We rent optical alignment stations to photonics plants, where they run round the clock and change hands every few months. For these we need a compact six-axis hexapod positioning platform, 200 a year.

1. It carries 10 kg, centred, standing upright.
2. Travel from the middle position, each axis alone: ±15 mm sideways in both directions, ±8 mm in height, ±6° of tilt about both level axes, ±10° about the vertical. Straight moves at 15 mm/s.
3. Smallest step 0.1 µm; return to a position within ±0.1 µm.
4. If power fails, the load stays where it is. At switch-on the platform knows its position without moving, because the customer's optics are already in place.
5. In the middle position: at most 170 mm high, and inside a 300 mm circle with its own cables but without our supply leads. At most 6 kg.
6. A beam passes straight through the middle: 70 mm clear in the middle position.
7. Our fixtures need twelve M4 threads on a 100 mm circle, every 30°, and 3 mm dowel holes on that circle at 15°, 135° and 255°. The unit bolts down onto a flat bed from above with M4 screws.
8. Our controller has six channels, 24 V DC, 1 A peak a phase. Each ends in a 12-core lead with an angled push-pull plug for an M12 panel socket. Its software can be adapted.
9. Rooms are clean and dry, 15 to 35 °C. Handling is rough: a 50 N tug on any of its cables, or a drive running to its end of travel at full force, must do no damage.
10. Our workshop must be able to exchange one drive, or one cable, and keep the rest.
11. This is a premium product: precision and uptime come before price.
12. The maker is a precision turning and milling shop with a small assembly room. It buys in anything wound or ball-ground, and special tooling must pay for itself at this volume.

The designer's answer:

**What 10 kg and 0.1 µm ask of a strut**

The load is small: 98 N over six struts at 22° from upright is 98 / (6 × cos 22°) = 17.6 N each. Precision, holding without power and rough use decide the design.

With the layout below, ±8 mm of height asks 7.5 mm of stroke, ±15 mm sideways 6.3 mm, ±6° of tilt about 6.4 mm and ±10° of yaw 4.7 mm. I give each strut ±10 mm, so some is left for mixed moves. Singly, the platform then reaches ±20 mm, ±10 mm, ±7.5° and ±12.5°.

**Main choices**

| Choice | Taken | Alternative | Why it loses |
|---|---|---|---|
| Lean of the struts | 22° | 45° at the same height | Foot pins lie 154 mm from the centre, outside the 300 mm circle |
| | | 10° | Sideways stiffness goes with sin²: 4.6 times less |
| Drive | Motor directly on the screw | Geared motor | 1° of play at a 1 mm lead is 2.8 µm |
| Joints | Cardan with offset axes | Ball and socket | Sliding friction sticks and jumps at steps of 0.1 µm |
| | | Cardan with crossing axes | One pin must be cut into two stubs |
| Position | Absolute multi-turn encoder | Homing at switch-on | The optics would move |

**Three pairs around a beam**

Two struts lean together in each of three upright planes, 64.5 mm from the centre. Foot pins are 133 mm apart, head pins 34 mm. The top face stands at 151 mm. Both plates have an 80 mm aperture, and the covers stay about 42 mm from the axis in the middle position. The base is 224 mm across, because the foot mounts' outer corners lie 110 mm out.

**One strut, all in line**

A ball screw of 6 mm with 1 mm lead carries the rotor of a frameless motor.

- Needed for the payload: 17.6 N × 1 mm / (2π × 0.8) = 3.5 mN·m.
- Available: 40 mN·m all day, or 2π × 0.04 × 0.8 / 0.001 = 200 N; at peak 90 mN·m, or 450 N. The spare is for drag in the preloaded nut, seal and joints, which has yet to be measured, and for off-centre loads.
- Speed: 1,200 rpm gives 20 mm/s.
- Encoder: 17 bits a turn, 1 mm / 131,072 = 7.6 nm a count.
- Brake: 0.06 N·m holds 2π × 0.06 / 0.001 = 377 N even without friction. Held at 12 V once released, it takes 0.75 W instead of 3 W, so it warms the strut less.

A matched pair of angular contact bearings is the shaft's only support, so nothing has to float. The discs of brake and encoder sit on its tail.

The cardan joints keep the rod from spinning, so it needs no key. It may twist by up to 26°, which shifts the stroke by 0.07 mm; the controller corrects for that. An acetal bush guides the rod with 0.08 mm of play. Warmth and scatter may take 0.06 of that, an estimate to be tested.

Rubber rings stop the rod 0.5 mm beyond its working stroke. At 450 N they see up to 5.4 MPa.

**Joints that neither stick nor rattle**

The axes are 4.2 mm apart, so a 3 mm and a 4 mm pin pass each other whole, with 0.7 mm between them. The plate pin runs in two needle bearings (1,680 N static together), the fork pin in two flanged ball bearings (700 N). Disc springs take out the end play. Plate pins are ground in 0.002 mm grades and matched to their needles.

With the rods at any mix of stops, the four hinges swing at most 16, 21, 28 and 29°. Singly, they would meet mount or plate at 23, 41, 51 and 39°.

**Who makes what**

| Pieces | Material | Process, and what it asks |
|---|---|---|
| Base, top plate | Aluminium 6061-T6 | Milled, anodised; all joint seats in one clamping |
| Mounts, crosses | Stainless 303 | Milled from flat bar; closed eyes and through bores, so they can be reamed |
| Joint pins | 100Cr6 | Turned, hardened, ground |
| Lower housing, head fork, rod, hub, clamp ring, collar | Stainless 303 | Turned, most then milled; the rod is ground |
| Main housing, end shield, neck | Aluminium 6061-T6 | Turned, milled; bearing and brake seats share a chucking, as do the neck's pilot and bush seat |
| Rod bush, dark ring | Acetal | Turned; the bush is bored once pressed into its neck |
| Thrust caps | Nickel silver | Turned, hexagon milled |
| Stop rings | NBR | Laser-cut |
| Cover halves | PC-ABS | Injection moulded; 1,200 of each a year speak for a tool, but its payback has to be costed. Holes are drilled, so it needs no slides for them |
| Boxes, cable bracket | Stainless 304 sheet | Laser-cut, bent; boxes spot-welded and painted |
| Name plate | Aluminium 5052 | Laser-cut |
| Boards | FR4 | Soldered |

Motors, screws, brakes, encoders, bearings, springs and connectors are bought.

**Cables that let a strut go**

Each strut has one 6 mm cable with twelve cores. It leaves the cover downward, loops outside the base and plugs into one of three low boxes. Each box has two M12 sockets for the controller's leads, keyed so that the angled plugs point outward. In mixed moves a strut could still swing into a plug. The controller therefore limits each strut's lean plus half its outward swing to 31°, which leaves 2 mm and costs none of the single ranges.

**Building and exchanging**

1. Build each cardan joint on its fork, with the mount clamped by both posts until its pin is in.
2. Build the strut from the main housing: bearings, stator, screw with rotor, brake, encoder, lower housing; then end shield, rod, neck, board, head joint and covers.
3. Screw the boxes to the bare base, as the struts will lean over their foot screws.
4. Stand the struts in a stand, screw their feet, plug them in, lower the top plate, calibrate.

For an exchange the stand holds the struts while the top plate comes off. One strut is unplugged, and its earth wire and two foot screws are undone. A slit in the bracket lets a strut's cable out with its board plug on; one in the box does the same for the cable's socket.

**Check against the brief**

1. 10 kg: met, 17.6 N a strut in the middle position against 200 N, which leaves a factor of eleven for leaning poses.
2. Travel: met. Speed: met; in a straight move no strut changes length faster than the platform travels, and it can do 20 mm/s.
3. Step: to be tested; 0.1 µm is 13 counts along a strut, but a sideways step of 0.1 µm changes a strut by at most 0.1 × sin 22° = 0.037 µm, or 5 counts. Return: missed, as a drift of 0.04 K in the struts is enough: 133 mm of mostly stainless 303 grows about 0.133 × 17 = 2.3 µm a kelvin, and the rooms span 20 K. Before release the struts need temperature sensors and a correction in the controller, or the platform a gauge of its own; neither is in the model yet, and return must be tested with it.
4. Holding: met, 377 N against 17.6 N a strut. How far the load settles as the brakes close is to be tested. Position at switch-on: met.
5. Height 151 mm, about 270 mm across the cable loops, about 5 kg: met.
6. Beam: met, 80 mm.
7. Fixture holes and bed screws: met. The covers overhang most of the bed screws, so these need a short angled key.
8. Controller: met for 24 V, 1 A peak and twelve cores, with the lean limit, twist correction and 12 V brake hold in its software. Whether each channel has a BiSS input, 5 V, a thermistor input and a suitable brake output, and on which pins, is a question to the buyer that is still open.
9. Tug: the bracket bears a downward one at 110 MPa (50 N × 20.8 mm on 9.5 mm³), where 304 yields at about 205 MPa; other directions, crimps, plug and box wall are to be tested. End of travel: partly missed. The stop's force closes inside the strut, with 5.4 MPa on the rubber; impact and endurance are to be tested. But only the controller keeps the struts off the supply plugs, so a runaway drive can press a cover against one. Before release the sockets must move outward, in longer boxes within the 300 mm circle, until no strut reaches a plug at any mix of stops; how far has to be worked out. The model doesn't have this change yet: it still has the shorter boxes with the sockets further in. If an obstacle blocks the platform, each mount's two M3 screws hold it by friction: M2.5 would bear about 430 N of pull, a little under the 450 N peak, and M3 at the same stress bears 430 × 5.03 / 3.39 = 638 N. Whether they also hold against the jolt of the stopped rotor is to be tested. The joints are open and the cables stand outside the base; both suit clean rooms but not careless packing, so each unit needs a fitted travel case that holds it by its plates, still to be designed.
10. Exchange: met, with the stand and a new calibration.
11. Price: not costed. Matching pins to needles costs labour. Uptime: not shown; the life of screw, bearings and bush round the clock, and when to grease them, must be worked out.
12. Maker: met for the turned and milled pieces. Hardening, grinding, surface finishes, sheet metal, stop rings, covers and boards lie outside its trade and go to suppliers; only the covers need a mould.

design.py (build123d, millimetres) builds the pieces and their assembly, and ends with product, the parts list, where each made piece names the folder of its shop programs. Its other words: bodies: what moves as one, the first standing still; joins: how the copies of a body hold; joints: a tree, each at 0 in the pose drawn; stops: copies that meet at the end of a range; loops: pins that close a linkage; couples: gears, screws, belts and cables; cables: drawn only; order: each copy with the way it comes from, and how far; show: about six seconds of the product at work; carries: the load of its use; yearly: how many are made in a year; spec: the ratings, loads, sizes and flows of such a product; drives: what moves each axis; tools: tool points with their payload. Part 1 of 3:

FILE: design.py
"""Six-strut positioner for 10 kg: direct-driven ball screw struts with brakes and absolute encoders, offset cardan joints."""
import math
from functools import cache

from build123d import *


# ---- Layout. A lobe's frame has u outward and w across; two struts lean together in the upright plane of each lobe.
HEIGHT = 151
LOBES = (-30, 90, 210)
SCALLOPS = (-90, 30, 150)
STRUT_U = 64.5
FOOT_W, HEAD_W = 66.5, 17  # the plate pins, from the middle of the lobe
FLOOR = 4  # what is left of either plate under a mount
PIN_H = 10  # a plate pin above its mount's sole
OFFSET = 4.2  # between the axes of a cardan joint, so that two whole pins pass each other, with the needle bearings' ends
RISE = HEIGHT - 2 * (FLOOR + PIN_H)
LEAN = math.degrees(math.atan2(FOOT_W - HEAD_W, RISE))
STRUT_L = math.hypot(FOOT_W - HEAD_W, RISE) - 2 * OFFSET  # from fork pin to fork pin at mid-stroke
STROKE, OVERTRAVEL = 10, 0.5  # each way: what the controller uses, and from there to the rubber stops
TRAVEL = STROKE + OVERTRAVEL
PLAY = 0.03  # of pilots and bonded seats
LEAD_IN = 0.3  # also on edges that a hand meets
M6, K5 = 0.008, 0.006  # the oversize of dowels, and of journals in ball bearings
PITCH = {2: 0.4, 2.5: 0.45, 3: 0.5, 4: 0.7, 6: 1}
CLEAR = {2: 2.4, 2.5: 2.9, 3: 3.4, 4: 4.5}
POINT, JIG_POINT = 140, 118  # of the drills

# ---- Workspace. Each range holds with the other five at zero. In combined moves the controller also keeps the struts off the supply plugs:
# for every strut, its lean about the foot pin plus half of its swing outward about the foot fork is 31 degrees at most.
# That leaves 2 mm to an angled plug of 15 across which stands 25 above its socket, and costs none of the six ranges.
SHIFT, LIFT, TILT, YAW = 20, 10, 7.5, 12.5
LEAN_LIMIT, OUTWARD_SHARE = 31, 0.5

# ---- Cardan joint. The cross has its origin on the fork pin, the mount in the middle of its sole.
PLATE_PIN_D, PLATE_PIN_L, PLATE_SEAT_D = 3, 26, 2.99
# The plate pins are ground in grades from 3.004 to 3.036, in steps of 0.002. Each cross gets two bearings of one size, and the first grade that leaves its needles no play.
PLATE_PIN_OVER, PLATE_PIN_LEAD = 0.02, (0.15, 0.6)  # the middle grade; the taper leads it into eyes and needles
FORK_PIN_D, FORK_PIN_L, FORK_SEAT_D = 3.98, 20, 3.96  # ground, and tight in the cross; the inner rings slide on it, and are bonded where their springs leave them
NEEDLE_BEARING, NEEDLE_SEAT_D, NEEDLE_SINK = (3, 6.5, 6), 6.48, 0.5  # two HK0306 in each cross, 840 N standing each
NEEDLE_WALL, NEEDLES = 0.5, 6
BARREL_D, BARREL_L, SPIGOT_L = 11.3, 16.6, 1.7  # the length is between the caps' floors, and includes a spigot at each end
CAP_T, CAP_RIM, CAP_BORE, CAP_LAND = 0.7, 1.5, 3.2, (5, 0.2)  # the caps take the thrust along the plate pin on a greased land; the cone round it leads them between the posts
CAP_HEX, CAP_CORNER, CAP_PLAY = 8.3, 1.6, 0.05  # a cap slides on its hexagon and turns with the cross
# A disc spring under one cap keeps both on their posts. It is 0.55 high when free, and presses with 85 N, or 35 to 120 N at 0.08 loose or tight; the payload pushes along the pin with 29 N at most.
THRUST_SPRING = (4.2, 8, 0.3, 0.43)  # DIN 2093 B 8: bore, outside, thickness, fitted height
CROWN_R, CROWN_W = 5.25, 9
# A disc spring in each flank of the cross spreads the inner rings, against the flanges in the ears. It is 0.45 high when free, and presses with 36 N, or 26 to 39 N over the scatter of slot, cross, flanges and end play.
EAR_SPRING, SPRING_POCKET_D = (4.2, 8, 0.2, 0.29), 8.2  # DIN 2093 C 8; its cone leads the cross between the bearings
EAR_FLOAT = 0.04  # an inner ring is pushed out by half of its bearing's end play
EAR_BEARING, EAR_FLANGE, EAR_SEAT_D = (4, 11, 4), (12.5, 1), 11.02  # F694, 350 N standing each, put in from the slot
EAR_GAP = 11.5  # between the bearings
EAR_SLOT, FORK_W, FORK_T = EAR_GAP + 2 * EAR_FLANGE[1], 14, EAR_GAP + 2 * EAR_BEARING[2]
EAR_TIP, EAR_CORNER, EAR_EDGE, EAR_RIM, FORK_DEPTH, FORK_FILLET = 6.3, 3.7, 1.2, 0.5, 7.5, 1
MOUNT_L, MOUNT_W, POST_GAP = 34, 16, BARREL_L + 2 * CAP_T
POST_X, POST_SHOULDER, POST_SLOPE, POST_CORNER, SADDLE_D = 14.2, 8, 1.8, 2, 4.2
EYE_W, EYE_L, EYE_R = 5, 3, 2  # each saddle begins with a closed eye, so that the pin's seat can be reamed and grips all round
SILL_H, SILL_X, WEB_H = 3.6, 6, 2
WINDOW_X, WINDOW_Y = 7.5, -2  # the low ear swings here
MOUNT_SCREW_X, MOUNT_SCREW_H, MOUNT_HOLE_D, MOUNT_SINK = 13.5, 3.4, 3.2, (5.8, 2.3)  # two M3 screws A4-80, drawn to 2.08 kN each, hold a mount against a pull of 638 N
BOSS_W, BOSS_H, BOSS_Y = 5, 5.4, (3.7, 6.5)
MOUNT_CORNER_R = 1.6
DOWEL_D, DOWEL_L, DOWEL_OUT, DOWEL_SEAT_D, DOWEL_SEAT_L = 2.5, 6, 3.2, 2.48, 3.3
DOWEL_Y, DOWEL_SLOT, DOWEL_FUNNEL = 1, (3.2, 2.55), 0.5  # the slot lets the screws draw the mount to its wall
TAG_T, TAG_EYE, TAG_BARREL = 0.3, 4.2, 1.6

# ---- Base
BASE_D, BASE_T, BASE_FLAT, APERTURE, PLATE_EDGE = 224, 12, 109, 80, 0.8
BASE_SCALLOP = (148, 52)  # centre from the axis, radius
CORNER_R = 2.25
POCKET_U = (STRUT_U - MOUNT_L / 2 - CORNER_R, STRUT_U + MOUNT_L / 2 + CORNER_R)
POCKET_W = FOOT_W - MOUNT_W / 2
RELIEF_W, RELIEF_R, NOSE_R = 63, 9.5, 3  # room for the fork's inner ear; the tip between two pockets
NOTCH_ANGLE, NOTCH_ACROSS, NOTCH_MOUTH_R, WEDGE_R = 45, (-41, -29.5), 6, 0.9
WELL_U, WELL_W, WELL_R = (64, 100.3), 20, 6  # under a box
BOLT_RIM, BOLT_NOSE_R, BOLT_SINK = (87.7, 53.7), 77.7, (8.5, 5)  # counterbored for ISO 4762 M4
INNER_CIRCLE_R, INNER_BOLT_ANGLE, INNER_SINK, INNER_TAP_ANGLE = 50, 30, (7.5, 5), 40
TAP_RIM, TAP_NOSE_R = (81.9, 47.8), 85
BASE_EARTH = (86.2, 64.5)
MOUNT_TAP, BASE_TAP = (7, 9), (6, 8)  # thread and drill depth in a pocket's wall and in the top
LABEL, LABEL_R, LABEL_AT, LABEL_T, LABEL_GAP = (17, 42), 4, 58.5, 0.5, 0.2

# ---- Top plate, origin in the middle of its top face
TOP_D, TOP_T, TOP_SCALLOP = 179, 10, (153, 75)
CHANNEL_U = (46.75, POCKET_U[1])
LUG_W, LUG_GAP, LUG_TAP, RIM_TIP_R = HEAD_W - MOUNT_W / 2, 17.5, 6.7, 1.2  # lugs between two mounts
GROOVE_W, GROOVE_DEPTH, GROOVE_TIPS, GROOVE_ANGLE = 8, 0.6, (30, 64.5), 45
LOAD_CIRCLE_R, LOAD_HOLES = 50, 12  # M4, all tapped through
LOAD_DOWEL_D, LOAD_DOWEL_ANGLE = 3, 45
TOP_SINK, TOP_SINK_R, TOP_RIM_SINK_R = (6, 3.5), 60, 82.3  # counterbored for ISO 4762 M3
TOP_M6_R, TOP_M3_ACROSS = 70, 9
TOP_EARTH, MARK_STEP, MARK = (43, 16), 3, (1.5, 3)
STAND_HOLE_W, STAND_HOLE_D = 22.2, 2.5  # for the pins of the assembly stand

# ---- Connector box, in the lobe's frame
SHEET_T, BEND_R, LID_TOP = 1, 1, 19
LID_U, LID_W, LID_SIDE_U = (55.5, 106.7), 22.5, 88  # the side walls end at the wings
WING_TOP, WING_W = LID_TOP + SHEET_T, 9  # a wing laps over the lid on each side
LID_PORT, LID_WING = 76.6, -28.5  # a wing's walls, along and across the notch
WING_SLIT = (6.5, 1, 2.5)  # from the port's corner, width, height
LID_SCREW, SOCKET_AT = (102.7, 18.8), (92.6, 12.1)
PORT_ACROSS, PORT_Z, PORT_WALL, PORT_FOOT = -35.2, 11, (-40.4, -29.9), 5.5
TAB_EDGE, TAB_END, TAB_SCREW = -41.2, 82.5, (80, -43.4)
SOCKET_D, SOCKET_FLATS, SOCKET_TOP, SOCKET_NUT = 12, 11, 27, (16.5, 4)  # the flats turn the key outward, for angled plugs: straight ones would meet the covers
FERRULE_D, FERRULE_FLANGE, FERRULE_BARREL, FERRULE_STUB, FERRULE_NUT = 8, (10.5, 2.5), (7, 10), 4, (11, 2)
FERRULE_RIBS, FERRULE_RIB = (3.3, 4.5, 5.7), (0.6, 0.25)
PORT_STUB, PLUG_NOSE, PLUG_WALL, PLUG_INSERT_D, PLUG_PLAY = 6, (5.4, 5.5), 0.4, 3.8, 0.05  # at the box a strut's cable ends in a push-pull plug
PLUG_LATCH, PLUG_SLIT, PLUG_KEY = (1.6, 0.3, 1), 0.3, 0.8  # a latch's width, height and length
CABLE_D, FERRULE_HOLE_D, SOCKET_PLAY, TAB_HOLE_D = 6, FERRULE_D + 0.1, 0.1, 2.2
SLIT_W = 3  # lets the cores out sideways, so that a cable or socket is changed with its board plug on
BOARD_T, SPACER_H = 1.6, 3
BASE_BOARD_U, BASE_BOARD_W, BASE_BOARD_R, BASE_BOARD_Z = (65, 99.3), 19, 5.5, 7  # it hangs in the lid by its two sockets
BASE_PLUG_AT = (76.5, 9)

# ---- Strut. Heights run along it from the foot fork's pin; +y is the side of the hood.
CUP_Z, CUP_R, CUP_CONE = 9, 19, (12.5, 12.5)  # the cone's small radius and its top
BODY_R, BODY_CONE, SEAM_Z = 23, (24.5, 28.5), 34.5
FLARE, SKIRT_R, SKIRT_Z = (41, 50.5), 27, 52
FLAT_Y = 21
VENT_D, VENT_R = 2, 15
FLUTE_R, FLUTE_D, FLUTE_Z, FLUTE_TAP = 19.3, 5, 30.5, (7, 8.5)
DIAGONALS = (45, 135, 225, 315)
CUP_BORE, CUP_FLOOR, CUP_CORNER = 31, 11, 1.5
SPIGOT_Z, RIM_Z = 28.5, 27.3  # the main housing reaches into the cup; the brake hangs on it, centred by a rim that is bored with the bearings' seat
BRAKE_D, BRAKE_L, BRAKE_SCREW_R, BRAKE_SCREWS, BRAKE_TAP = 26, 12, 11, (90, 210, 330), (5, 6)
ENCODER_L, ENCODER_SINK, ENCODER_SCREWS = 5, 2.2, (0, 180)  # inductive, so the brake's field leaves it alone
READER_BORE, READER_DEPTH, READER_PILOT, READER_HOLE_D = 16.5, 3, 1, 5  # its bore sits on a pilot of the brake, within 0.03 of the screw's axis
ENCODER_DISC, DISC_HUB, DISC_FLOOR, DISC_PLAY, TAIL_TAP = (16, 0.8), (7, 4), 1, 0.02, (6, 7)  # a screw draws the hub's floor against the end of the tail
AIR_GAP = 0.5  # set by that end and the brake's back, within 0.2; the reader allows 0.3
SPINDLE_BEARING, SPINDLE_Z, LIP_T = (6, 15, 5), 32, 1.5  # a pair of 719/6, the shaft's only bearings
RING_THREAD, RING_Z, RING_BORE, RING_NOTCH = (17, 0.5), 28.7, 12.6, (2, 1.5)
RING_RELIEF = (17.4, 31.3, 32.6)
LIP_Z = SPINDLE_Z + 2 * SPINDLE_BEARING[2]
STATOR_D, STATOR_BORE, STACK_Z, STACK_L, WINDING = 32, 19, 44, 7, (29, 20, 2.5)
WINDING_ROOM = (19, 30.5, 41)  # round the bearings, for the lower winding heads: its diameters and its floor
ROTOR_D, ROTOR_BORE = 18.2, 11
HUB_BORE, HUB_NOSE_D, HUB_COLLAR, HUB_SLOT = 6.03, 8.5, (13, 2), (8.05, 1)  # it slides on, the lock nut clamps it, and its slot takes the screw's flats
DECK_Z, DECK_EDGE, DECK_R = 59, 0.5, 22
SHIELD_Z, SHIELD_FLOOR, SHIELD_BORE, SHIELD_WELL, NECK_Z = 54, 55.5, 13, 22, 61.5
PILOT_D, PILOT_H, PILOT_PLAY = 27, 1.5, 0.1  # the neck is centred on the rod before its screws are tightened
DUCT_R, DUCT_D, NOTCH_R, NOTCH_W = 16.3, 9, 17.5, 6  # the way of the leads and their plugs past the stator, and through the flanges above it
NECK_D, NECK_TOP, NECK_FLANGE_Z, NECK_BORE, NECK_LIP, NECK_FLAT = 31, 97.5, 66, 21.5, 1, 12.5
NECK_SCREW_R, NECK_SCREWS, NECK_TAP = 18.75, (30, 150, 210, 330), (7, 8.5)
HOLD_HOLE_D, HOLD_HOLE_Z = 3.1, 72  # a pin through it holds the rod by a notch while the head fork is screwed on
SCREW_D, LEAD, SCREW_COLLAR, SCREW_FLATS, TAIL_D, TAIL_FLAT = 6, 1, (9, 1.5), 8, 4, 1.5
LOCK_NUT, LOCK_THREAD = (5, 0.5, 8, 2.5), (28.7, 33)  # thread, pitch, across flats, height; the thread's ends
NUT_D, NUT_L, NUT_THREAD = 12, 10, (10, 1, 5)
BUFFER_T, BUFFER_BORE = 1, 16.2  # the rod's flange meets a rubber ring at each end; none of them spins
ROD_Z = SHIELD_FLOOR + BUFFER_T + TRAVEL
SCREW_TOP = ROD_Z + NUT_L + NUT_THREAD[2] + TRAVEL
ROD_D, ROD_PLAY, ROD_TAPER, ROD_CENTRE = 16, 0.08, (0.4, 1.2), (4.5, 2)  # the play leaves room for the bush, which swells inward when warm; the taper leads into bush and seal
ROD_FLANGE, ROD_NOTCH_D, ROD_BORE, ROD_BORE_TOP = (20, 1.5), 3, 8, SCREW_TOP + TRAVEL + 1  # the bore is blind
BUSH_Z = ROD_Z + ROD_FLANGE[1] + TRAVEL + BUFFER_T
BUSH_D, BUSH_PRESS, BUSH_NOSE_D, BUSH_TOP = 21, 0.09, 19, 98.5  # the rod never draws out of its lower end
SEAL_CORD, SEAL_Z, SEAL_GROOVE = 1, 91.3, (17.65, 1.4)  # low enough to stay on the ground face over the whole travel
BAND_Z, BAND_BORE, BAND_D, COLLAR_Z, COLLAR_D, COLLAR_EDGE = 104.5, 13, 15.8, (108, 112.5), 15.6, 0.5
NOSE_THREAD, ROD_TOP = (11, 0.75), 116.5
HEAD_D, HEAD_SCALLOP = 22.5, (5, 114.5)  # the scallop's radius and its foot
BRACKET_T, BRACKET_W, BRACKET_TONGUE, BRACKET_Z = 2, 19, 13, 79.5  # the ferrule hangs under its arm, so that the cores pass the slit
STRUT_BOARD_X, STRUT_BOARD_Z = (-16, 16), (70, 87.5)
FLAT_HOLES = ((-6.5, 72.8), (6.5, 72.8))  # in both flats of the neck, for board and bracket
STRUT_PLUGS = {"brake": (-12.7, 83.6), "motor": (-5.3, 83.6), "encoder": (4.1, 83.6), "cable": (12.4, 78.75)}
SMALL_TAP, FLAT_TAP = (4, 4.7), (5.8, 6.5)  # M2, thread and drill depth: blind, and through a flat of the neck

# ---- Cover
WALL, DRAFT = 1.8, 0.6
COVER = [(SKIRT_R, SKIRT_Z), (SKIRT_R, 80), (23.3, 89.5), (23.3, 91.5), (16, 99.5)]
COVER_TOP, COVER_HOLE_D = COVER[-1][1], 20
HUMP_ANGLE, HUMP_CREST, HUMP_FOOT = -73, 65, 82
HUMP = [(61, 26.4, 26), (69, 31.3, 26.5), (80.5, 31.3, 26.3), (88.8, 27, 23), (90, 22.8, 22.4)]  # height, radius of the crest and of the foot
HOOD_Y, HOOD_R, HOOD_Z, HOOD_SPRING = 33.3, 13.5, 66, 81.5
HOOD = [(HOOD_Y, HOOD_R, 95), (29, 13.9, 95), (25, 15.2, 95.1), (21, 17.6, 95.5), (17, 20.3, 96.2), (12, 21.7, 96.6)]  # y, half width, top
MOUTH_Y, MOUTH, CABLE_Y = 36.3, (10.3, 8.2), 34.3
RIB_W, RIB_H, LAP_GAP = 1.8, 1.2, 0.2
HEM_Z = SKIRT_Z + 0.15  # clear of the corner of the housing's shoulder
SKIRT_SCREW_Z, SKIRT_PAD, SKIRT_TAP = 55, (26.8, 58.5), (5.2, 6.2)
TOP_SCREW_X = 13.2
SEAT_R = SKIRT_R - WALL - 0.05
TOP_SCREW_Z = COVER_TOP - TOP_SCREW_X * math.tan(math.radians(DRAFT))

ROOT2 = math.sqrt(2)
UP = (Align.CENTER, Align.CENTER, Align.MIN)
DOWN = (Align.CENTER, Align.CENTER, Align.MAX)


def turn(point, angle):
    c, s = math.cos(math.radians(angle)), math.sin(math.radians(angle))
    return (point[0] * c - point[1] * s, point[0] * s + point[1] * c)


def circle_of(radius, angles, start=0):
    return [turn((radius, 0), start + a) for a in angles]


def both_sides(point):
    return [(point[0], side * point[1]) for side in (-1, 1)]


def sixfold(point):
    """A point of the lobe's frame on both sides of every lobe."""
    return [turn(p, a) for a in LOBES for p in both_sides(point)]


def in_notch(along, across):
    return turn((along, across), NOTCH_ANGLE)


def on_rim(across, d=BASE_D):
    """How far along a line that passes the centre at this distance the rim lies."""
    return math.sqrt(d**2 / 4 - across**2)


def near(corners, places, within=1.5):
    return [v for v in corners if any(math.dist((v.X, v.Y), p) < within for p in places)]


def shape(points, plane=Plane.XY):
    """A flat face with these corners."""
    area = sum(a[0] * b[1] - b[0] * a[1] for a, b in zip(points, points[1:] + points[:1]))
    with BuildSketch(plane) as sketch:
        Polygon(*(points if area > 0 else points[::-1]), align=None)
    return sketch.sketch


def section(points):
    """The half section (radius, height) of a round piece."""
    return shape(list(points), Plane.XZ)


def sleeve(bore, outside, low, high, edge=0):
    r, R = bore / 2, outside / 2
    if not edge:
        return section([(r, low), (R, low), (R, high), (r, high)])
    inside = [(r + edge, high), (r, high - edge), (r, low + edge), (r + edge, low)] if bore else [(0, high), (0, low)]
    return section([(R - edge, low), (R, low + edge), (R, high - edge), (R - edge, high), *inside])


def point_of(d, angle=POINT):
    return d / 2 / math.tan(math.radians(angle / 2))


@cache
def blind(d, depth, thread=0, point=POINT):
    """A blind hole from z = 0 down; with thread, the depth to which it is tapped to d."""
    core = d - PITCH[d] if thread else d
    step = [(d / 2, -thread), (core / 2, -thread)] if thread else []
    with BuildPart() as hole:
        revolve(section([(0, 1), (d / 2, 1), *step, (core / 2, -depth), (0, -depth - point_of(core, point))]), Axis.Z)
    return hole.part


@cache
def lead_in(d):
    """The chamfer at the mouth of a bore that goes down from z = 0."""
    with BuildPart() as cone:
        Cone(d / 2 - LEAD_IN, d / 2 + LEAD_IN, 2 * LEAD_IN, align=DOWN)
    return cone.part


def facing(origin, out):
    return Location(Plane(origin, z_dir=out))


SEATS = [Rot(0, 0, a) * Pos(STRUT_U, 0, 0) * Rot(0, 0, half) for a in LOBES for half in (180, 0)]
FOOT_MOUNTS = [s * Pos(0, FOOT_W, FLOOR) for s in SEATS]
HEAD_MOUNTS = [s * Pos(0, HEAD_W, HEIGHT - FLOOR) * Rot(180, 0, 0) for s in SEATS]
STRUTS = [m * Pos(0, 0, PIN_H) * Rot(LEAN, 0, 0) * Pos(0, 0, OFFSET) for m in FOOT_MOUNTS]
MOUNTS = FOOT_MOUNTS + HEAD_MOUNTS
CROSSES = STRUTS + [s * Pos(0, 0, STRUT_L) * Rot(180, 0, 0) for s in STRUTS]
BOXES = [Rot(0, 0, a) for a in LOBES]


def at(frame, x=0, y=0, z=0):
    return list((frame * Pos(x, y, z)).position)


def way(frame, x, y, z):
    return list((frame * Pos(x, y, z)).position - frame.position)


# ---------------------------------------------------------------- plates
BASE_BOLTS = sixfold(BOLT_RIM) + circle_of(BOLT_NOSE_R, SCALLOPS)
BASE_INNER_BOLTS = sixfold(turn((INNER_CIRCLE_R, 0), INNER_BOLT_ANGLE))
BASE_M3 = sixfold(TAP_RIM) + circle_of(TAP_NOSE_R, SCALLOPS) + sixfold(turn((INNER_CIRCLE_R, 0), INNER_TAP_ANGLE))
BASE_M2 = sixfold(BASE_EARTH) + sixfold(in_notch(*TAB_SCREW))
BASE_LID_HOLES = sixfold(LID_SCREW)
BASE_DOWELS = sixfold((STRUT_U, FOOT_W + DOWEL_Y))
WALL_HOLES = [(at(m, x, -MOUNT_W / 2, MOUNT_SCREW_H), way(m, 0, 1, 0)) for m in FOOT_MOUNTS for x in (-MOUNT_SCREW_X, MOUNT_SCREW_X)]


@cache
def base_outline():
    with BuildSketch() as outline:
        Circle(BASE_D / 2)
        with Locations(*circle_of(BASE_SCALLOP[0], SCALLOPS)):
            Circle(BASE_SCALLOP[1], mode=Mode.SUBTRACT)
        with Locations(Rot(0, 0, LOBES[2]) * Pos(BASE_FLAT + 5, 0)):
            Rectangle(10, BASE_D / 2, mode=Mode.SUBTRACT)
    return outline.sketch


@cache
def base_lands():
    """What stands above the floor: the outline less joint pockets, cable notches and the wells under the boxes."""
    far = BASE_D / 2 + 10
    pocket = [(POCKET_U[0], POCKET_W), (POCKET_U[1], POCKET_W), (POCKET_U[1], far), (POCKET_U[0], far)]
    horn, heel = (WELL_W - NOTCH_ACROSS[0] * ROOT2, WELL_W), (WELL_U[0], WELL_U[0] + NOTCH_ACROSS[1] * ROOT2)
    notch = [(WELL_U[0], -1), (WELL_U[1], -1), (WELL_U[1], WELL_W), horn, in_notch(far, NOTCH_ACROSS[0]), in_notch(far, NOTCH_ACROSS[1]), heel]
    with BuildSketch() as lands:
        add(base_outline())
        with Locations(*BOXES):
            for side in (-1, 1):
                for corners in (pocket, notch):
                    add(shape([(u, side * w) for u, w in corners]), mode=Mode.SUBTRACT)
        with Locations(*sixfold((STRUT_U, RELIEF_W))):
            Circle(RELIEF_R, mode=Mode.SUBTRACT)
        fillet(near(lands.vertices(), sixfold(pocket[0]) + sixfold(pocket[1])), CORNER_R)
        fillet(near(lands.vertices(), sixfold(heel) + sixfold(notch[2])), WELL_R)
        fillet(near(lands.vertices(), circle_of(2 * POCKET_U[0], SCALLOPS)), NOSE_R)
        fillet(near(lands.vertices(), sixfold(in_notch(on_rim(NOTCH_ACROSS[1]), NOTCH_ACROSS[1]))), NOTCH_MOUTH_R)
        fillet(near(lands.vertices(), sixfold(horn)), RIM_TIP_R)
        fillet(near(lands.vertices(), sixfold((POCKET_U[1], on_rim(POCKET_U[1]))) + sixfold(in_notch(on_rim(NOTCH_ACROSS[0]), NOTCH_ACROSS[0]))), WEDGE_R)
    return lands.sketch


def label_outline(gap=0):
    with BuildSketch() as outline:
        RectangleRounded(LABEL[0] - 2 * gap, LABEL[1] - 2 * gap, LABEL_R - gap)
    return outline.sketch


LABEL_PLACE = Rot(0, 0, SCALLOPS[1]) * Pos(LABEL_AT, 0, BASE_T - LABEL_T)


def make_base():
    with BuildPart() as base:
        extrude(base_outline(), FLOOR)
        extrude(base_lands().moved(Pos(0, 0, FLOOR)), BASE_T - FLOOR)
        Cylinder(APERTURE / 2, BASE_T, align=UP, mode=Mode.SUBTRACT)
        chamfer(base.edges().group_by(Axis.Z)[-1], PLATE_EDGE)
        chamfer(base.edges().group_by(Axis.Z)[0], LEAD_IN)
        with Locations(*[(*p, FLOOR - PLATE_EDGE) for p in circle_of(BASE_SCALLOP[0], SCALLOPS)]):
            Cone(BASE_SCALLOP[1], BASE_SCALLOP[1] + PLATE_EDGE, PLATE_EDGE, align=UP, mode=Mode.SUBTRACT)
        extrude(label_outline().moved(LABEL_PLACE), LABEL_T, mode=Mode.SUBTRACT)
        for places, (d, depth) in ((BASE_BOLTS, BOLT_SINK), (BASE_INNER_BOLTS, INNER_SINK)):
            with Locations(*[(*p, BASE_T) for p in places]):
                CounterBoreHole(CLEAR[4] / 2, d / 2, depth)
        with Locations(*BASE_M3):
            Hole(3 / 2)
        for places, d in ((BASE_LID_HOLES, 2.5), (BASE_M2, 2)):
            with Locations(*[(*p, BASE_T) for p in places]):
                add(blind(d, BASE_TAP[1], BASE_TAP[0]), mode=Mode.SUBTRACT)
        with Locations(*[(*p, FLOOR) for p in BASE_DOWELS]):
            Hole(DOWEL_SEAT_D / 2, DOWEL_SEAT_L)
            add(lead_in(DOWEL_SEAT_D), mode=Mode.SUBTRACT)
        with Locations(*[facing(*hole) for hole in WALL_HOLES]):
            add(blind(3, MOUNT_TAP[1], MOUNT_TAP[0], JIG_POINT), mode=Mode.SUBTRACT)
    return base.part


def make_name_plate():
    with BuildPart() as plate:
        extrude(label_outline(LABEL_GAP), LABEL_T)
    return plate.part


LOAD_ANGLES = [k * 360 / LOAD_HOLES for k in range(LOAD_HOLES)]
TOP_M4 = circle_of(LOAD_CIRCLE_R, [a for a in LOAD_ANGLES if (a - LOBES[0]) % 120])
TOP_M4_LUGS = circle_of(LOAD_CIRCLE_R, LOBES)
TOP_DOWELS = circle_of(LOAD_CIRCLE_R, LOBES, LOAD_DOWEL_ANGLE)
TOP_SUNK = circle_of(TOP_SINK_R, SCALLOPS) + circle_of(TOP_RIM_SINK_R, LOBES)
TOP_M6 = circle_of(TOP_M6_R, SCALLOPS)
TOP_M3 = [turn((TOP_M6_R, side * TOP_M3_ACROSS), a) for a in SCALLOPS for side in (-1, 1)]
TOP_M2 = sixfold(TOP_EARTH)
TOP_MARKS = [p for side in (-1, 1) for p in sixfold((TOP_EARTH[0], TOP_EARTH[1] + side * MARK_STEP))]
TOP_MOUNT_DOWELS = sixfold((STRUT_U, HEAD_W - DOWEL_Y))
TOP_STAND_HOLES = sixfold((STRUT_U, STAND_HOLE_W))
LUG_HOLES = [(at(b, STRUT_U + x, 0, -FLOOR - MOUNT_SCREW_H), way(b, 0, 1, 0)) for b in BOXES for x in (-MOUNT_SCREW_X, MOUNT_SCREW_X)]


@cache
def top_outline():
    with BuildSketch() as outline:
        Circle(TOP_D / 2)
        with Locations(*circle_of(TOP_SCALLOP[0], SCALLOPS)):
            Circle(TOP_SCALLOP[1], mode=Mode.SUBTRACT)
    return outline.sketch


@cache
def top_lands():
    """What stands below the floor: the outline less three channels, with two lugs in each for the mounts' screws."""
    corner = POCKET_U[0] + CORNER_R
    channel = [(corner, LUG_W + CORNER_R), (corner, LUG_W), (CHANNEL_U[1], LUG_W), (CHANNEL_U[1], TOP_D / 2), (CHANNEL_U[0], TOP_D / 2), (CHANNEL_U[0], LUG_W + CORNER_R)]
    with BuildSketch() as lands:
        add(top_outline())
        with Locations(*BOXES):
            with Locations((STRUT_U, 0)):
                Rectangle(LUG_GAP, TOP_D, mode=Mode.SUBTRACT)
            for side in (-1, 1):
                add(shape([(u, side * w) for u, w in channel]), mode=Mode.SUBTRACT)
            with Locations(*both_sides(channel[0])):
                Circle(CORNER_R, mode=Mode.SUBTRACT)  # clears the mount's corner
        fillet(near(lands.vertices(), sixfold((CHANNEL_U[1], LUG_W))), CORNER_R)
        fillet(near(lands.vertices(), sixfold((CHANNEL_U[1], on_rim(CHANNEL_U[1], TOP_D)))), RIM_TIP_R)
    return lands.sketch


@cache
def lug_bore():
    """Drilled through a lug, whose middle is z = 0, and tapped M3 from both sides; in the inner lugs it crosses a fixture hole."""
    r, core, end, step = 3 / 2, (3 - PITCH[3]) / 2, LUG_W + 1, LUG_W - LUG_TAP
    with BuildPart() as bore:
        revolve(section([(0, -end), (r, -end), (r, -step), (core, -step), (core, step), (r, step), (r, end), (0, end)]), Axis.Z)
    return bore.part


def make_top_plate():
    reach = TOP_D / 2
    with BuildPart() as plate:
        extrude(top_outline(), -FLOOR)
        extrude(top_lands().moved(Pos(0, 0, -FLOOR)), FLOOR - TOP_T)
        Cylinder(APERTURE / 2, TOP_T, align=DOWN, mode=Mode.SUBTRACT)
        chamfer(plate.edges().group_by(Axis.Z)[-1], PLATE_EDGE)
        chamfer(plate.edges().group_by(Axis.Z)[0], LEAD_IN)
        with BuildSketch():
            with Locations(*[b * Pos(tip, 0) * Rot(0, 0, side * GROOVE_ANGLE) * Pos(reach / 2, 0) for b in BOXES for tip in GROOVE_TIPS for side in (-1, 1)]):
                SlotCenterToCenter(reach, GROOVE_W)
        extrude(amount=-GROOVE_DEPTH, mode=Mode.SUBTRACT)
        for places, d in ((TOP_M4 + TOP_M4_LUGS, 4), (TOP_M6, 6), (TOP_M3, 3), (TOP_M2, 2), (TOP_DOWELS, LOAD_DOWEL_D), (TOP_STAND_HOLES, STAND_HOLE_D)):
            with Locations(*places):
                Hole(d / 2)
        with Locations(*[facing((*p, -FLOOR), (0, 0, -1)) for p in TOP_MOUNT_DOWELS]):
            Hole(DOWEL_SEAT_D / 2, DOWEL_SEAT_L)
            add(lead_in(DOWEL_SEAT_D), mode=Mode.SUBTRACT)
        with Locations(*TOP_SUNK):
            CounterBoreHole(CLEAR[3] / 2, TOP_SINK[0] / 2, TOP_SINK[1])
        with Locations(*TOP_MARKS):
            add(blind(*MARK), mode=Mode.SUBTRACT)
        with Locations(*[facing(*hole) for hole in LUG_HOLES]):
            add(lug_bore(), mode=Mode.SUBTRACT)
    return plate.part


# ---------------------------------------------------------------- cardan joint
@cache
def mount_outline():
    with BuildSketch() as outline:
        Rectangle(MOUNT_L, MOUNT_W)
        with Locations((0, BOSS_Y[1] + MOUNT_W / 2)):
            RectangleRounded(2 * SILL_X, MOUNT_W, MOUNT_CORNER_R - 0.05, mode=Mode.SUBTRACT)  # room for the earth tag
        with Locations((0, WINDOW_Y - MOUNT_W / 2)):
            RectangleRounded(2 * WINDOW_X, MOUNT_W, MOUNT_CORNER_R - 0.05, mode=Mode.SUBTRACT)
    return outline.sketch


def dowel_slot(grow=0):
    with BuildSketch() as slot:
        with Locations((0, DOWEL_Y)):
            SlotOverall(DOWEL_SLOT[0] + 2 * grow, DOWEL_SLOT[1] + 2 * grow, rotation=90)
    return slot.sketch


POST = [(POST_GAP / 2, MOUNT_W / 2 - POST_CORNER), (POST_GAP / 2 + POST_CORNER, MOUNT_W / 2), (MOUNT_L / 2, MOUNT_W / 2)]
POST += [(x, -y) for x, y in POST[::-1]]
EYE_X, EYE_TOP = POST_GAP / 2 + EYE_L, PIN_H + EYE_W / 2


def make_mount():
    half, front = MOUNT_L / 2, MOUNT_W / 2
    with BuildPart() as mount:
        extrude(mount_outline(), SILL_H)
        with Locations((0, 0, WEB_H)):
            Box(2 * SILL_X, MOUNT_W, SILL_H, align=UP, mode=Mode.SUBTRACT)
        with Locations((0, sum(BOSS_Y) / 2)):
            Box(BOSS_W, BOSS_Y[1] - BOSS_Y[0], BOSS_H, align=UP)
        for side in (-1, 1):
            extrude(shape([(side * x, y) for x, y in POST]), PIN_H)
        for side in (-1, 1):
            shoulder = [(half, POST_SHOULDER - half + POST_X), (POST_X, POST_SHOULDER), (POST_X, PIN_H), (half, PIN_H)]
            extrude(shape([(side * x, z) for x, z in shoulder], Plane.XZ), front, both=True, mode=Mode.SUBTRACT)
            slope = [(front, PIN_H - POST_SLOPE), (front - POST_SLOPE, PIN_H), (front, PIN_H)]
            extrude(shape([(side * y, z) for y, z in slope], Plane.YZ), half, both=True, mode=Mode.SUBTRACT)
        with Locations(*[(side * (EYE_X - EYE_L / 2), 0, PIN_H) for side in (-1, 1)]):
            Box(EYE_L, EYE_W, EYE_W / 2, align=UP)
        fillet(mount.edges().filter_by(Axis.X).group_by(Axis.Z)[-1], EYE_R)
        with Locations(facing((0, 0, PIN_H), (1, 0, 0))):
            Hole(PLATE_SEAT_D / 2)
        with Locations(*[facing((side * EYE_X, 0, PIN_H), (side, 0, 0)) for side in (-1, 1)]):
            Cylinder(SADDLE_D / 2, half, align=UP, mode=Mode.SUBTRACT)
            add(lead_in(PLATE_SEAT_D), mode=Mode.SUBTRACT)
        # counterbored from both faces: at the head of a strut the mount is turned round
        with Locations(*[facing((x, side * front, MOUNT_SCREW_H), (0, side, 0)) for x in (-MOUNT_SCREW_X, MOUNT_SCREW_X) for side in (-1, 1)]):
            CounterBoreHole(MOUNT_HOLE_D / 2, MOUNT_SINK[0] / 2, MOUNT_SINK[1])
        with Locations(facing((0, BOSS_Y[1], MOUNT_SCREW_H), (0, 1, 0))):
            Hole(2 / 2)
        extrude(dowel_slot(), WEB_H, mode=Mode.SUBTRACT)
        extrude(dowel_slot(DOWEL_FUNNEL), DOWEL_FUNNEL, taper=45, mode=Mode.SUBTRACT)
    return mount.part


CROWN_SHOULDER = math.sqrt(CROWN_R**2 - CROWN_W**2 / 4)
SPRING_SEAT_Y = EAR_GAP / 2 + EAR_FLOAT - EAR_SPRING[3]
SHOULDER_X, SPRUNG_END = BARREL_L / 2 - SPIGOT_L, BARREL_L / 2 - THRUST_SPRING[3]


def cap_hexagon(play=0):
    with BuildSketch() as hexagon:
        RegularPolygon((CAP_HEX - play) / 2, 6, major_radius=False)
        fillet(hexagon.vertices(), CAP_CORNER)
    return hexagon.sketch


SPIGOT_PLANE = Plane((0, 0, -OFFSET), x_dir=(0, 0, 1), z_dir=(1, 0, 0))


def make_cross():
    """The spigot toward -x is the shorter by the thrust spring."""
    r = BARREL_D / 2
    with BuildPart() as cross:
        with BuildSketch(Plane.XZ):
            with BuildLine():
                Polyline((-CROWN_W / 2, CROWN_SHOULDER), (-CROWN_W / 2, -OFFSET), (CROWN_W / 2, -OFFSET), (CROWN_W / 2, CROWN_SHOULDER))
                ThreePointArc((CROWN_W / 2, CROWN_SHOULDER), (0, CROWN_R), (-CROWN_W / 2, CROWN_SHOULDER))
            make_face()
        extrude(amount=r, both=True)
        extrude(cap_hexagon(CAP_PLAY).moved(Location(SPIGOT_PLANE.offset(-SPRUNG_END))), SPRUNG_END + BARREL_L / 2)
        with Locations(facing((0, 0, -OFFSET), (1, 0, 0))):
            Cylinder(r, 2 * SHOULDER_X)
            Hole(NEEDLE_SEAT_D / 2)
        with Locations(facing((BARREL_L / 2, 0, -OFFSET), (1, 0, 0)), facing((-SPRUNG_END, 0, -OFFSET), (-1, 0, 0))):
            add(lead_in(NEEDLE_SEAT_D), mode=Mode.SUBTRACT)
        with Locations(*[facing((0, side * SPRING_SEAT_Y, 0), (0, side, 0)) for side in (-1, 1)]):
            Cylinder(SPRING_POCKET_D / 2, r, align=UP, mode=Mode.SUBTRACT)
        with Locations(facing((0, SPRING_SEAT_Y, 0), (0, 1, 0))):
            Hole(FORK_SEAT_D / 2)
            add(lead_in(FORK_SEAT_D), mode=Mode.SUBTRACT)
    return cross.part


CAP_OUTSIDE = [(CAP_LAND[0] / 2, CAP_T), (BARREL_D / 2 - LEAD_IN, CAP_T - CAP_LAND[1]), (BARREL_D / 2, CAP_T - CAP_LAND[1] - LEAD_IN), (BARREL_D / 2, -CAP_RIM)]


def make_thrust_cap():
    """Its floor, at z = 0, bears on a spigot's end or on the thrust spring, which the hexagon centres."""
    with BuildPart() as cap:
        revolve(section([(CAP_BORE / 2, CAP_T), *CAP_OUTSIDE, (CAP_BORE / 2, -CAP_RIM)]), Axis.Z)
        extrude(cap_hexagon(), -CAP_RIM, mode=Mode.SUBTRACT)
        chamfer(cap.faces().sort_by(Axis.Z)[0].inner_wires()[0].edges(), LEAD_IN)
    return cap.part


PLATE_PIN_R = (PLATE_PIN_D + PLATE_PIN_OVER) / 2
PLATE_PIN_NOSE = [(PLATE_PIN_R - PLATE_PIN_LEAD[0], 0), (PLATE_PIN_R, PLATE_PIN_LEAD[1])]


def make_plate_pin():
    with BuildPart() as pin:
        revolve(section([(0, 0), *PLATE_PIN_NOSE, (PLATE_PIN_R, PLATE_PIN_L), (0, PLATE_PIN_L)]), Axis.Z)
        chamfer(pin.edges().filter_by(GeomType.CIRCLE).sort_by(Axis.Z)[-1], LEAD_IN)
    return pin.part


def make_fork_pin():
    with BuildPart() as pin:
        Cylinder(FORK_PIN_D / 2, FORK_PIN_L, align=UP)
        chamfer(pin.edges().filter_by(GeomType.CIRCLE), LEAD_IN)
    return pin.part


def ear_cuts(pin_z, tip):
    """The slot, the cut corners, the chamfered rims and the bearing bore of a fork whose ears point along tip (1 or -1)."""
    end, x, y = pin_z + tip * EAR_TIP, FORK_W / 2, FORK_T / 2
    with BuildPart() as cuts:
        with BuildSketch(Plane.YZ):
            with Locations((0, pin_z + tip)):
                RectangleRounded(EAR_SLOT, 2 * (FORK_DEPTH + 1), FORK_FILLET)
        extrude(amount=HEAD_D, both=True)
        for side in (-1, 1):
            corner = [(side * (x - EAR_CORNER - 1), end + tip), (side * (x + 1), end + tip), (side * (x + 1), end - tip * (EAR_CORNER + 1))]
            extrude(shape(corner, Plane.XZ), HEAD_D, both=True)
        slant = (x + EAR_TIP - EAR_CORNER) / ROOT2
        for angle, reach in ((-45, slant), (0, EAR_TIP), (45, slant)):
            for side in (-1, 1):
                rim = [(side * (y - EAR_RIM - 0.1), tip * (reach + 0.1)), (side * (y + 0.1), tip * (reach + 0.1)), (side * (y + 0.1), tip * (reach - EAR_RIM - 0.1))]
                extrude(shape(rim, Plane.YZ).moved(Pos(0, 0, pin_z) * Rot(0, angle, 0)), x, both=True)
        with Locations(facing((0, 0, pin_z), (0, 1, 0))):
            Cylinder(EAR_SEAT_D / 2, 2 * HEAD_D)
        with Locations(*[facing((0, side * EAR_SLOT / 2, pin_z), (0, -side, 0)) for side in (-1, 1)]):
            add(lead_in(EAR_SEAT_D))
    return cuts.part


# ---------------------------------------------------------------- strut
CUP_OUTSIDE = [(CUP_CONE[0], CUP_Z), (CUP_R, CUP_CONE[1]), (CUP_R, BODY_CONE[0]), (BODY_R, BODY_CONE[1]), (BODY_R, SEAM_Z - 0.2), (BODY_R - 0.2, SEAM_Z)]
CUP_INSIDE = [(CUP_BORE / 2 + LEAD_IN, SEAM_Z), (CUP_BORE / 2, SEAM_Z - LEAD_IN), (CUP_BORE / 2, CUP_FLOOR + CUP_CORNER), (CUP_BORE / 2 - CUP_CORNER, CUP_FLOOR)]
FLUTES = circle_of(FLUTE_R, DIAGONALS)
CONE_SLOPE = (CUP_CONE[1] - CUP_Z) / (CUP_R - CUP_CONE[0])
VENT = ((0, VENT_R, CUP_Z + (VENT_R - CUP_CONE[0]) * CONE_SLOPE), tuple(Vector(0, CONE_SLOPE, -1).normalized()))


@cache
def fork_plan():
    with BuildSketch() as plan:
        Rectangle(FORK_W, FORK_T)
        chamfer(plan.vertices(), EAR_EDGE)
    return plan.sketch


def make_lower_housing():
    with BuildPart() as cup:
        revolve(section([(0, CUP_Z), *CUP_OUTSIDE, *CUP_INSIDE, (0, CUP_FLOOR)]), Axis.Z)
        extrude(fork_plan().moved(Pos(0, 0, CUP_Z)), -CUP_Z - EAR_TIP)
        fillet(cup.edges().filter_by(GeomType.LINE).filter_by_position(Axis.Z, CUP_Z, CUP_Z), FORK_FILLET)
        add(ear_cuts(0, -1), mode=Mode.SUBTRACT)
        with Locations(*[facing((*p, CUP_Z), (0, 0, -1)) for p in FLUTES]):
            CounterBoreHole(CLEAR[2.5] / 2, FLUTE_D / 2, FLUTE_Z - CUP_Z)
        with Locations(facing(*VENT)):
            Cylinder(VENT_D / 2, 6, mode=Mode.SUBTRACT)
    return cup.part


SPIGOT_R = (CUP_BORE - PLAY) / 2
BRAKE_SEAT = [(BRAKE_D / 2 + LEAD_IN, RIM_Z), (BRAKE_D / 2, RIM_Z + LEAD_IN), (BRAKE_D / 2, SPIGOT_Z)]
HOUSING_FOOT = [(SPIGOT_R - LEAD_IN, RIM_Z), (SPIGOT_R, RIM_Z + LEAD_IN), (SPIGOT_R, SEAM_Z), (BODY_R - 0.2, SEAM_Z), (BODY_R, SEAM_Z + 0.2), (BODY_R, FLARE[0]), (SKIRT_R, FLARE[1])]
HOUSING_HEAD = [(SEAT_R - DECK_EDGE, DECK_Z), (SEAT_R, DECK_Z - DECK_EDGE), (SEAT_R, SKIRT_Z), (SKIRT_R, SKIRT_Z)]
LIP_TOP = LIP_Z + LIP_T
MOTOR_BORE = [(STATOR_D / 2 + LEAD_IN, DECK_Z), (STATOR_D / 2, DECK_Z - LEAD_IN), (STATOR_D / 2, STACK_Z), (WINDING_ROOM[1] / 2, STACK_Z), (WINDING_ROOM[1] / 2, LIP_TOP)]
BEARING_BORE = [(SPINDLE_BEARING[1] / 2 + LEAD_IN, RING_RELIEF[2]), (SPINDLE_BEARING[1] / 2, RING_RELIEF[2] + LEAD_IN), (SPINDLE_BEARING[1] / 2, LIP_Z), (RING_BORE / 2, LIP_Z), (RING_BORE / 2, LIP_TOP)]
NECK_HOLES = circle_of(NECK_SCREW_R, NECK_SCREWS)
BRAKE_HOLES, ENCODER_HOLES = circle_of(BRAKE_SCREW_R, BRAKE_SCREWS), circle_of(BRAKE_SCREW_R, ENCODER_SCREWS)
SKIRT_WAYS = [(*turn((1, 0), a), 0) for a in DIAGONALS]


def on_skirt(radius, out):
    return (radius * out[0], radius * out[1], SKIRT_SCREW_Z)


def make_main_housing():
    thread = [(RING_THREAD[0] / 2, SPIGOT_Z), (RING_THREAD[0] / 2, RING_RELIEF[1]), (RING_RELIEF[0] / 2, RING_RELIEF[1]), (RING_RELIEF[0] / 2, RING_RELIEF[2])]
    with BuildPart() as housing:
        revolve(section(HOUSING_FOOT + HOUSING_HEAD[::-1] + MOTOR_BORE + (BRAKE_SEAT + thread + BEARING_BORE)[::-1]), Axis.Z)
        revolve(sleeve(*WINDING_ROOM, LIP_TOP), Axis.Z, mode=Mode.SUBTRACT)
        with Locations((0, FLAT_Y + 5, SEAM_Z)):
            Box(2 * BODY_R, 10, FLARE[0] - SEAM_Z, align=UP, mode=Mode.SUBTRACT)
        with Locations((0, -DUCT_R, DECK_Z)):
            Hole(DUCT_D / 2)
        with Locations(*[facing((*p, SPIGOT_Z), (0, 0, -1)) for p in BRAKE_HOLES]):
            add(blind(2, BRAKE_TAP[1], BRAKE_TAP[0]), mode=Mode.SUBTRACT)
        with Locations(*[facing((*p, SEAM_Z), (0, 0, -1)) for p in FLUTES]):
            add(blind(2.5, FLUTE_TAP[1], FLUTE_TAP[0]), mode=Mode.SUBTRACT)
        with Locations(*[(*p, DECK_Z) for p in NECK_HOLES]):
            add(blind(2.5, NECK_TAP[1], NECK_TAP[0]), mode=Mode.SUBTRACT)
        with Locations(*[facing(on_skirt(SEAT_R, out), out) for out in SKIRT_WAYS]):
            add(blind(2.5, SKIRT_TAP[1], SKIRT_TAP[0], JIG_POINT), mode=Mode.SUBTRACT)
    return housing.part


PILOT_TOP, PILOT_R, SHIELD_R = NECK_Z + PILOT_H, (PILOT_D - PILOT_PLAY) / 2, (STATOR_D - PLAY) / 2
SHIELD_FOOT = [(SHIELD_R - LEAD_IN, SHIELD_Z), (SHIELD_R, SHIELD_Z + LEAD_IN), (SHIELD_R, DECK_Z), (DECK_R, DECK_Z)]
SHIELD_HEAD = [(PILOT_R - LEAD_IN, PILOT_TOP), (PILOT_R, PILOT_TOP - LEAD_IN), (PILOT_R, NECK_Z), (DECK_R, NECK_Z)]
SHIELD_INSIDE = [(SHIELD_WELL / 2 + LEAD_IN, PILOT_TOP), (SHIELD_WELL / 2, PILOT_TOP - LEAD_IN), (SHIELD_WELL / 2, SHIELD_FLOOR), (SHIELD_BORE / 2, SHIELD_FLOOR)]


def lead_notch(z):
    """The leads are laid in from the side."""
    with BuildSketch(Plane.XY.offset(z)) as notch:
        SlotCenterPoint((0, -DECK_R), (0, -NOTCH_R), NOTCH_W)
    return notch.sketch


def make_end_shield():
    """Closes the motor from above, between housing and neck; its floor carries the lower stop."""
    with BuildPart() as shield:
        revolve(section([*SHIELD_FOOT, *SHIELD_HEAD[::-1], *SHIELD_INSIDE, (SHIELD_BORE / 2, SHIELD_Z)]), Axis.Z)
        extrude(lead_notch(SHIELD_Z), NECK_Z - SHIELD_Z, mode=Mode.SUBTRACT)
        with Locations(*[(*p, NECK_Z) for p in NECK_HOLES]):
            Hole(CLEAR[2.5] / 2)
    return shield.part


HUB_R, HUB_SHOULDER = (ROTOR_BORE - PLAY) / 2, STACK_Z + STACK_L
HUB_TOP = HUB_SHOULDER + HUB_COLLAR[1]
SCREW_SHOULDER = HUB_TOP - HUB_SLOT[1]
HUB_OUTSIDE = [(HUB_NOSE_D / 2, LIP_Z), (HUB_NOSE_D / 2, STACK_Z), (HUB_R - LEAD_IN, STACK_Z), (HUB_R, STACK_Z + LEAD_IN), (HUB_R, HUB_SHOULDER), (HUB_COLLAR[0] / 2, HUB_SHOULDER), (HUB_COLLAR[0] / 2, HUB_TOP)]

def make_rotor_hub():
    with BuildPart() as hub:
        revolve(section([*HUB_OUTSIDE, (HUB_BORE / 2, HUB_TOP), (HUB_BORE / 2, LIP_Z)]), Axis.Z)
        with Locations((0, 0, SCREW_SHOULDER)):
            Box(HUB_COLLAR[0] + 1, *HUB_SLOT, align=UP, mode=Mode.SUBTRACT)
            add(lead_in(HUB_BORE), mode=Mode.SUBTRACT)
    return hub.part


RING_OUTSIDE = [(RING_THREAD[0] / 2 - LEAD_IN, SPINDLE_Z), (RING_THREAD[0] / 2, SPINDLE_Z - LEAD_IN), (RING_THREAD[0] / 2, RING_Z)]
RING_NOTCHES = circle_of(RING_BORE / 2, DIAGONALS)


def make_clamp_ring():
    with BuildPart() as ring:
        revolve(section([*RING_OUTSIDE, (RING_BORE / 2, RING_Z), (RING_BORE / 2, SPINDLE_Z)]), Axis.Z)
        with Locations(*[(*p, RING_Z) for p in RING_NOTCHES]):
            Cylinder(RING_NOTCH[0] / 2, RING_NOTCH[1], align=UP, mode=Mode.SUBTRACT)  # for the key
    return ring.part


BUSH_SHOULDER, NECK_MOUTH = NECK_TOP - NECK_LIP, BUSH_NOSE_D + 0.1
NECK_OUTSIDE = [(DECK_R, NECK_Z), (DECK_R, NECK_FLANGE_Z), (NECK_D / 2, NECK_FLANGE_Z), (NECK_D / 2, NECK_TOP - 0.6), (NECK_D / 2 - 0.6, NECK_TOP)]
NECK_INSIDE = [(PILOT_D / 2 + LEAD_IN, NECK_Z), (PILOT_D / 2, NECK_Z + LEAD_IN), (PILOT_D / 2, PILOT_TOP + 0.5), (NECK_BORE / 2 + LEAD_IN, PILOT_TOP + 0.5), (NECK_BORE / 2, PILOT_TOP + 0.5 + LEAD_IN),
               (NECK_BORE / 2, BUSH_Z), (BUSH_D / 2, BUSH_Z + 1), (BUSH_D / 2, BUSH_SHOULDER), (NECK_MOUTH / 2, BUSH_SHOULDER), (NECK_MOUTH / 2, NECK_TOP)]
BOARD_TAPS, BRACKET_TAPS = ([((x, side * NECK_FLAT, z), (0, side, 0)) for x, z in FLAT_HOLES] for side in (-1, 1))
HOLD_HOLE = ((NECK_D / 2, 0, HOLD_HOLE_Z), (1, 0, 0))


def make_neck():
    with BuildPart() as neck:
        revolve(section(NECK_OUTSIDE + NECK_INSIDE[::-1]), Axis.Z)
        with Locations(*[(0, side * (NECK_FLAT + 5), NECK_FLANGE_Z) for side in (-1, 1)]):
            Box(NECK_D, 10, NECK_TOP, align=UP, mode=Mode.SUBTRACT)  # for board and bracket
        extrude(lead_notch(NECK_Z), NECK_FLANGE_Z - NECK_Z, mode=Mode.SUBTRACT)
        with Locations(*[(*p, NECK_Z) for p in NECK_HOLES]):
            Hole(CLEAR[2.5] / 2)
        with Locations((TOP_SCREW_X, 0, NECK_TOP)):
            add(blind(2, SMALL_TAP[1], SMALL_TAP[0]), mode=Mode.SUBTRACT)
        with Locations(*[facing(*hole) for hole in BOARD_TAPS + BRACKET_TAPS]):
            Hole(2 / 2, FLAT_TAP[0])
        with Locations(facing(*HOLD_HOLE)):
            Hole(HOLD_HOLE_D / 2, NECK_D / 2)
    return neck.part


BUSH_R = (BUSH_D + BUSH_PRESS) / 2
BUSH_OUTSIDE = [(BUSH_NOSE_D / 2 - LEAD_IN, BUSH_TOP), (BUSH_NOSE_D / 2, BUSH_TOP - LEAD_IN), (BUSH_NOSE_D / 2, BUSH_SHOULDER), (BUSH_R - 0.2, BUSH_SHOULDER), (BUSH_R, BUSH_SHOULDER - 0.6), (BUSH_R, BUSH_Z)]
SEAL_SEAT = (SEAL_Z - SEAL_GROOVE[1] / 2, SEAL_Z + SEAL_GROOVE[1] / 2)


def make_rod_bush():
    """It guides the rod, holds its seal and takes the upper stop. Pressing it against the neck's lip closes it by 0.09, so bore and groove are cut afterwards, in the neck."""
    r = ROD_D / 2
    with BuildPart() as bush:
        revolve(section([*BUSH_OUTSIDE, (r + LEAD_IN, BUSH_Z), (r, BUSH_Z + LEAD_IN), (r, BUSH_TOP - LEAD_IN), (r + LEAD_IN, BUSH_TOP)]), Axis.Z)
        revolve(sleeve(0, SEAL_GROOVE[0], *SEAL_SEAT), Axis.Z, mode=Mode.SUBTRACT)
    return bush.part


ROD_R, BAND_SEAT_R, ROD_FLANGE_TOP = (ROD_D - ROD_PLAY) / 2, BAND_BORE / 2 + 0.025, ROD_Z + ROD_FLANGE[1]
NUT_SHOULDER, GROUND_TOP = ROD_Z + NUT_L, BAND_Z - ROD_TAPER[1]
ROD_THREAD_TOP, ROD_CORE_TOP = NUT_SHOULDER + NUT_THREAD[2] + 1.5, NUT_SHOULDER + NUT_THREAD[2] + 3.5
ROD_NOSE = [(NOSE_THREAD[0] / 2 - 0.6, ROD_TOP), (NOSE_THREAD[0] / 2, ROD_TOP - 0.6), (NOSE_THREAD[0] / 2, COLLAR_Z[0]), (BAND_SEAT_R - LEAD_IN, COLLAR_Z[0]), (BAND_SEAT_R, COLLAR_Z[0] - LEAD_IN),
            (BAND_SEAT_R, BAND_Z), (ROD_R - ROD_TAPER[0], BAND_Z)]
NUT_SEAT = [(NUT_D / 2 + LEAD_IN, ROD_Z), (NUT_D / 2, ROD_Z + LEAD_IN), (NUT_D / 2, NUT_SHOULDER)]
ROD_NOTCHES = circle_of(ROD_FLANGE[0] / 2, range(0, 360, 90))


def make_rod():
    core, flange = NUT_THREAD[0] - NUT_THREAD[1], ROD_FLANGE[0] / 2
    bore = [(NUT_THREAD[0] / 2, NUT_SHOULDER), (NUT_THREAD[0] / 2, ROD_THREAD_TOP), (core / 2, ROD_THREAD_TOP), (core / 2, ROD_CORE_TOP), (ROD_BORE / 2, ROD_CORE_TOP + point_of(core - ROD_BORE)),
            (ROD_BORE / 2, ROD_BORE_TOP), (0, ROD_BORE_TOP + point_of(ROD_BORE))]
    with BuildPart() as rod:
        revolve(section([(0, ROD_TOP), *ROD_NOSE, (ROD_R, GROUND_TOP), (ROD_R, ROD_FLANGE_TOP), (flange, ROD_FLANGE_TOP), (flange, ROD_Z), *NUT_SEAT, *bore]), Axis.Z)
        with Locations((0, 0, ROD_TOP)):
            add(blind(*ROD_CENTRE), mode=Mode.SUBTRACT)
        with Locations(*[(*p, ROD_Z) for p in ROD_NOTCHES]):
            Hole(ROD_NOTCH_D / 2)  # for a hook spanner
    return rod.part


BAND_L = COLLAR_Z[0] - BAND_Z - 0.1
COLLAR_BORE, COLLAR_L = NOSE_THREAD[0] + 0.1, COLLAR_Z[1] - COLLAR_Z[0]


def make_dark_ring():
    with BuildPart() as ring:
        revolve(sleeve(BAND_BORE, BAND_D, 0, BAND_L), Axis.Z)
    return ring.part


def make_collar():
    """Sets the strut's length and keeps the dark ring on."""
    with BuildPart() as collar:
        revolve(sleeve(COLLAR_BORE, COLLAR_D, 0, COLLAR_L), Axis.Z)
        chamfer(collar.edges().filter_by(GeomType.CIRCLE).sort_by(SortBy.RADIUS)[-2:], COLLAR_EDGE)
    return collar.part


HEAD_TIP, HEAD_FLOOR = STRUT_L + EAR_TIP, STRUT_L - FORK_DEPTH


def make_head_fork():
    r, foot = HEAD_SCALLOP
    with BuildPart() as fork:
        revolve(sleeve(NOSE_THREAD[0], HEAD_D, COLLAR_Z[1], HEAD_TIP), Axis.Z)
        chamfer(fork.edges().group_by(Axis.Z)[0].sort_by(SortBy.RADIUS)[-1], COLLAR_EDGE)
        with BuildSketch(Plane.YZ):
            with Locations(*[(side * (FORK_T + HEAD_D) / 2, HEAD_FLOOR + HEAD_D / 2) for side in (-1, 1)]):
                RectangleRounded(HEAD_D, HEAD_D, FORK_FILLET)
        extrude(amount=HEAD_D, both=True, mode=Mode.SUBTRACT)
        with BuildSketch(Plane.XZ):
            with Locations(*[(side * (FORK_W / 2 + r), foot + HEAD_D) for side in (-1, 1)]):
                SlotOverall(2 * HEAD_D, 2 * r, rotation=90)
        extrude(amount=HEAD_D, both=True, mode=Mode.SUBTRACT)
        add(ear_cuts(STRUT_L, 1), mode=Mode.SUBTRACT)
    return fork.part


def make_stop_ring():
    with BuildPart() as ring:
        revolve(sleeve(BUFFER_BORE, ROD_FLANGE[0], 0, BUFFER_T), Axis.Z)
    return ring.part


BRACKET_BEND = (NECK_FLAT + 2 * BRACKET_T, BRACKET_Z - BRACKET_T)  # the middle of the bend, y and z


def bracket_outline(root):
    """The arm, from this y outward."""
    with BuildSketch() as outline:
        add(shape([(side * w / 2, y) for side in (-1, 1) for w, y in ((BRACKET_W, root), (BRACKET_W, BRACKET_BEND[0] + BRACKET_T), (BRACKET_TONGUE, CABLE_Y))[::side]]))
        with Locations((0, CABLE_Y)):
            Circle(BRACKET_TONGUE / 2)
            Circle(FERRULE_HOLE_D / 2, mode=Mode.SUBTRACT)
            Rectangle(SLIT_W, BRACKET_TONGUE, align=(Align.CENTER, Align.MIN), mode=Mode.SUBTRACT)
    return outline.sketch
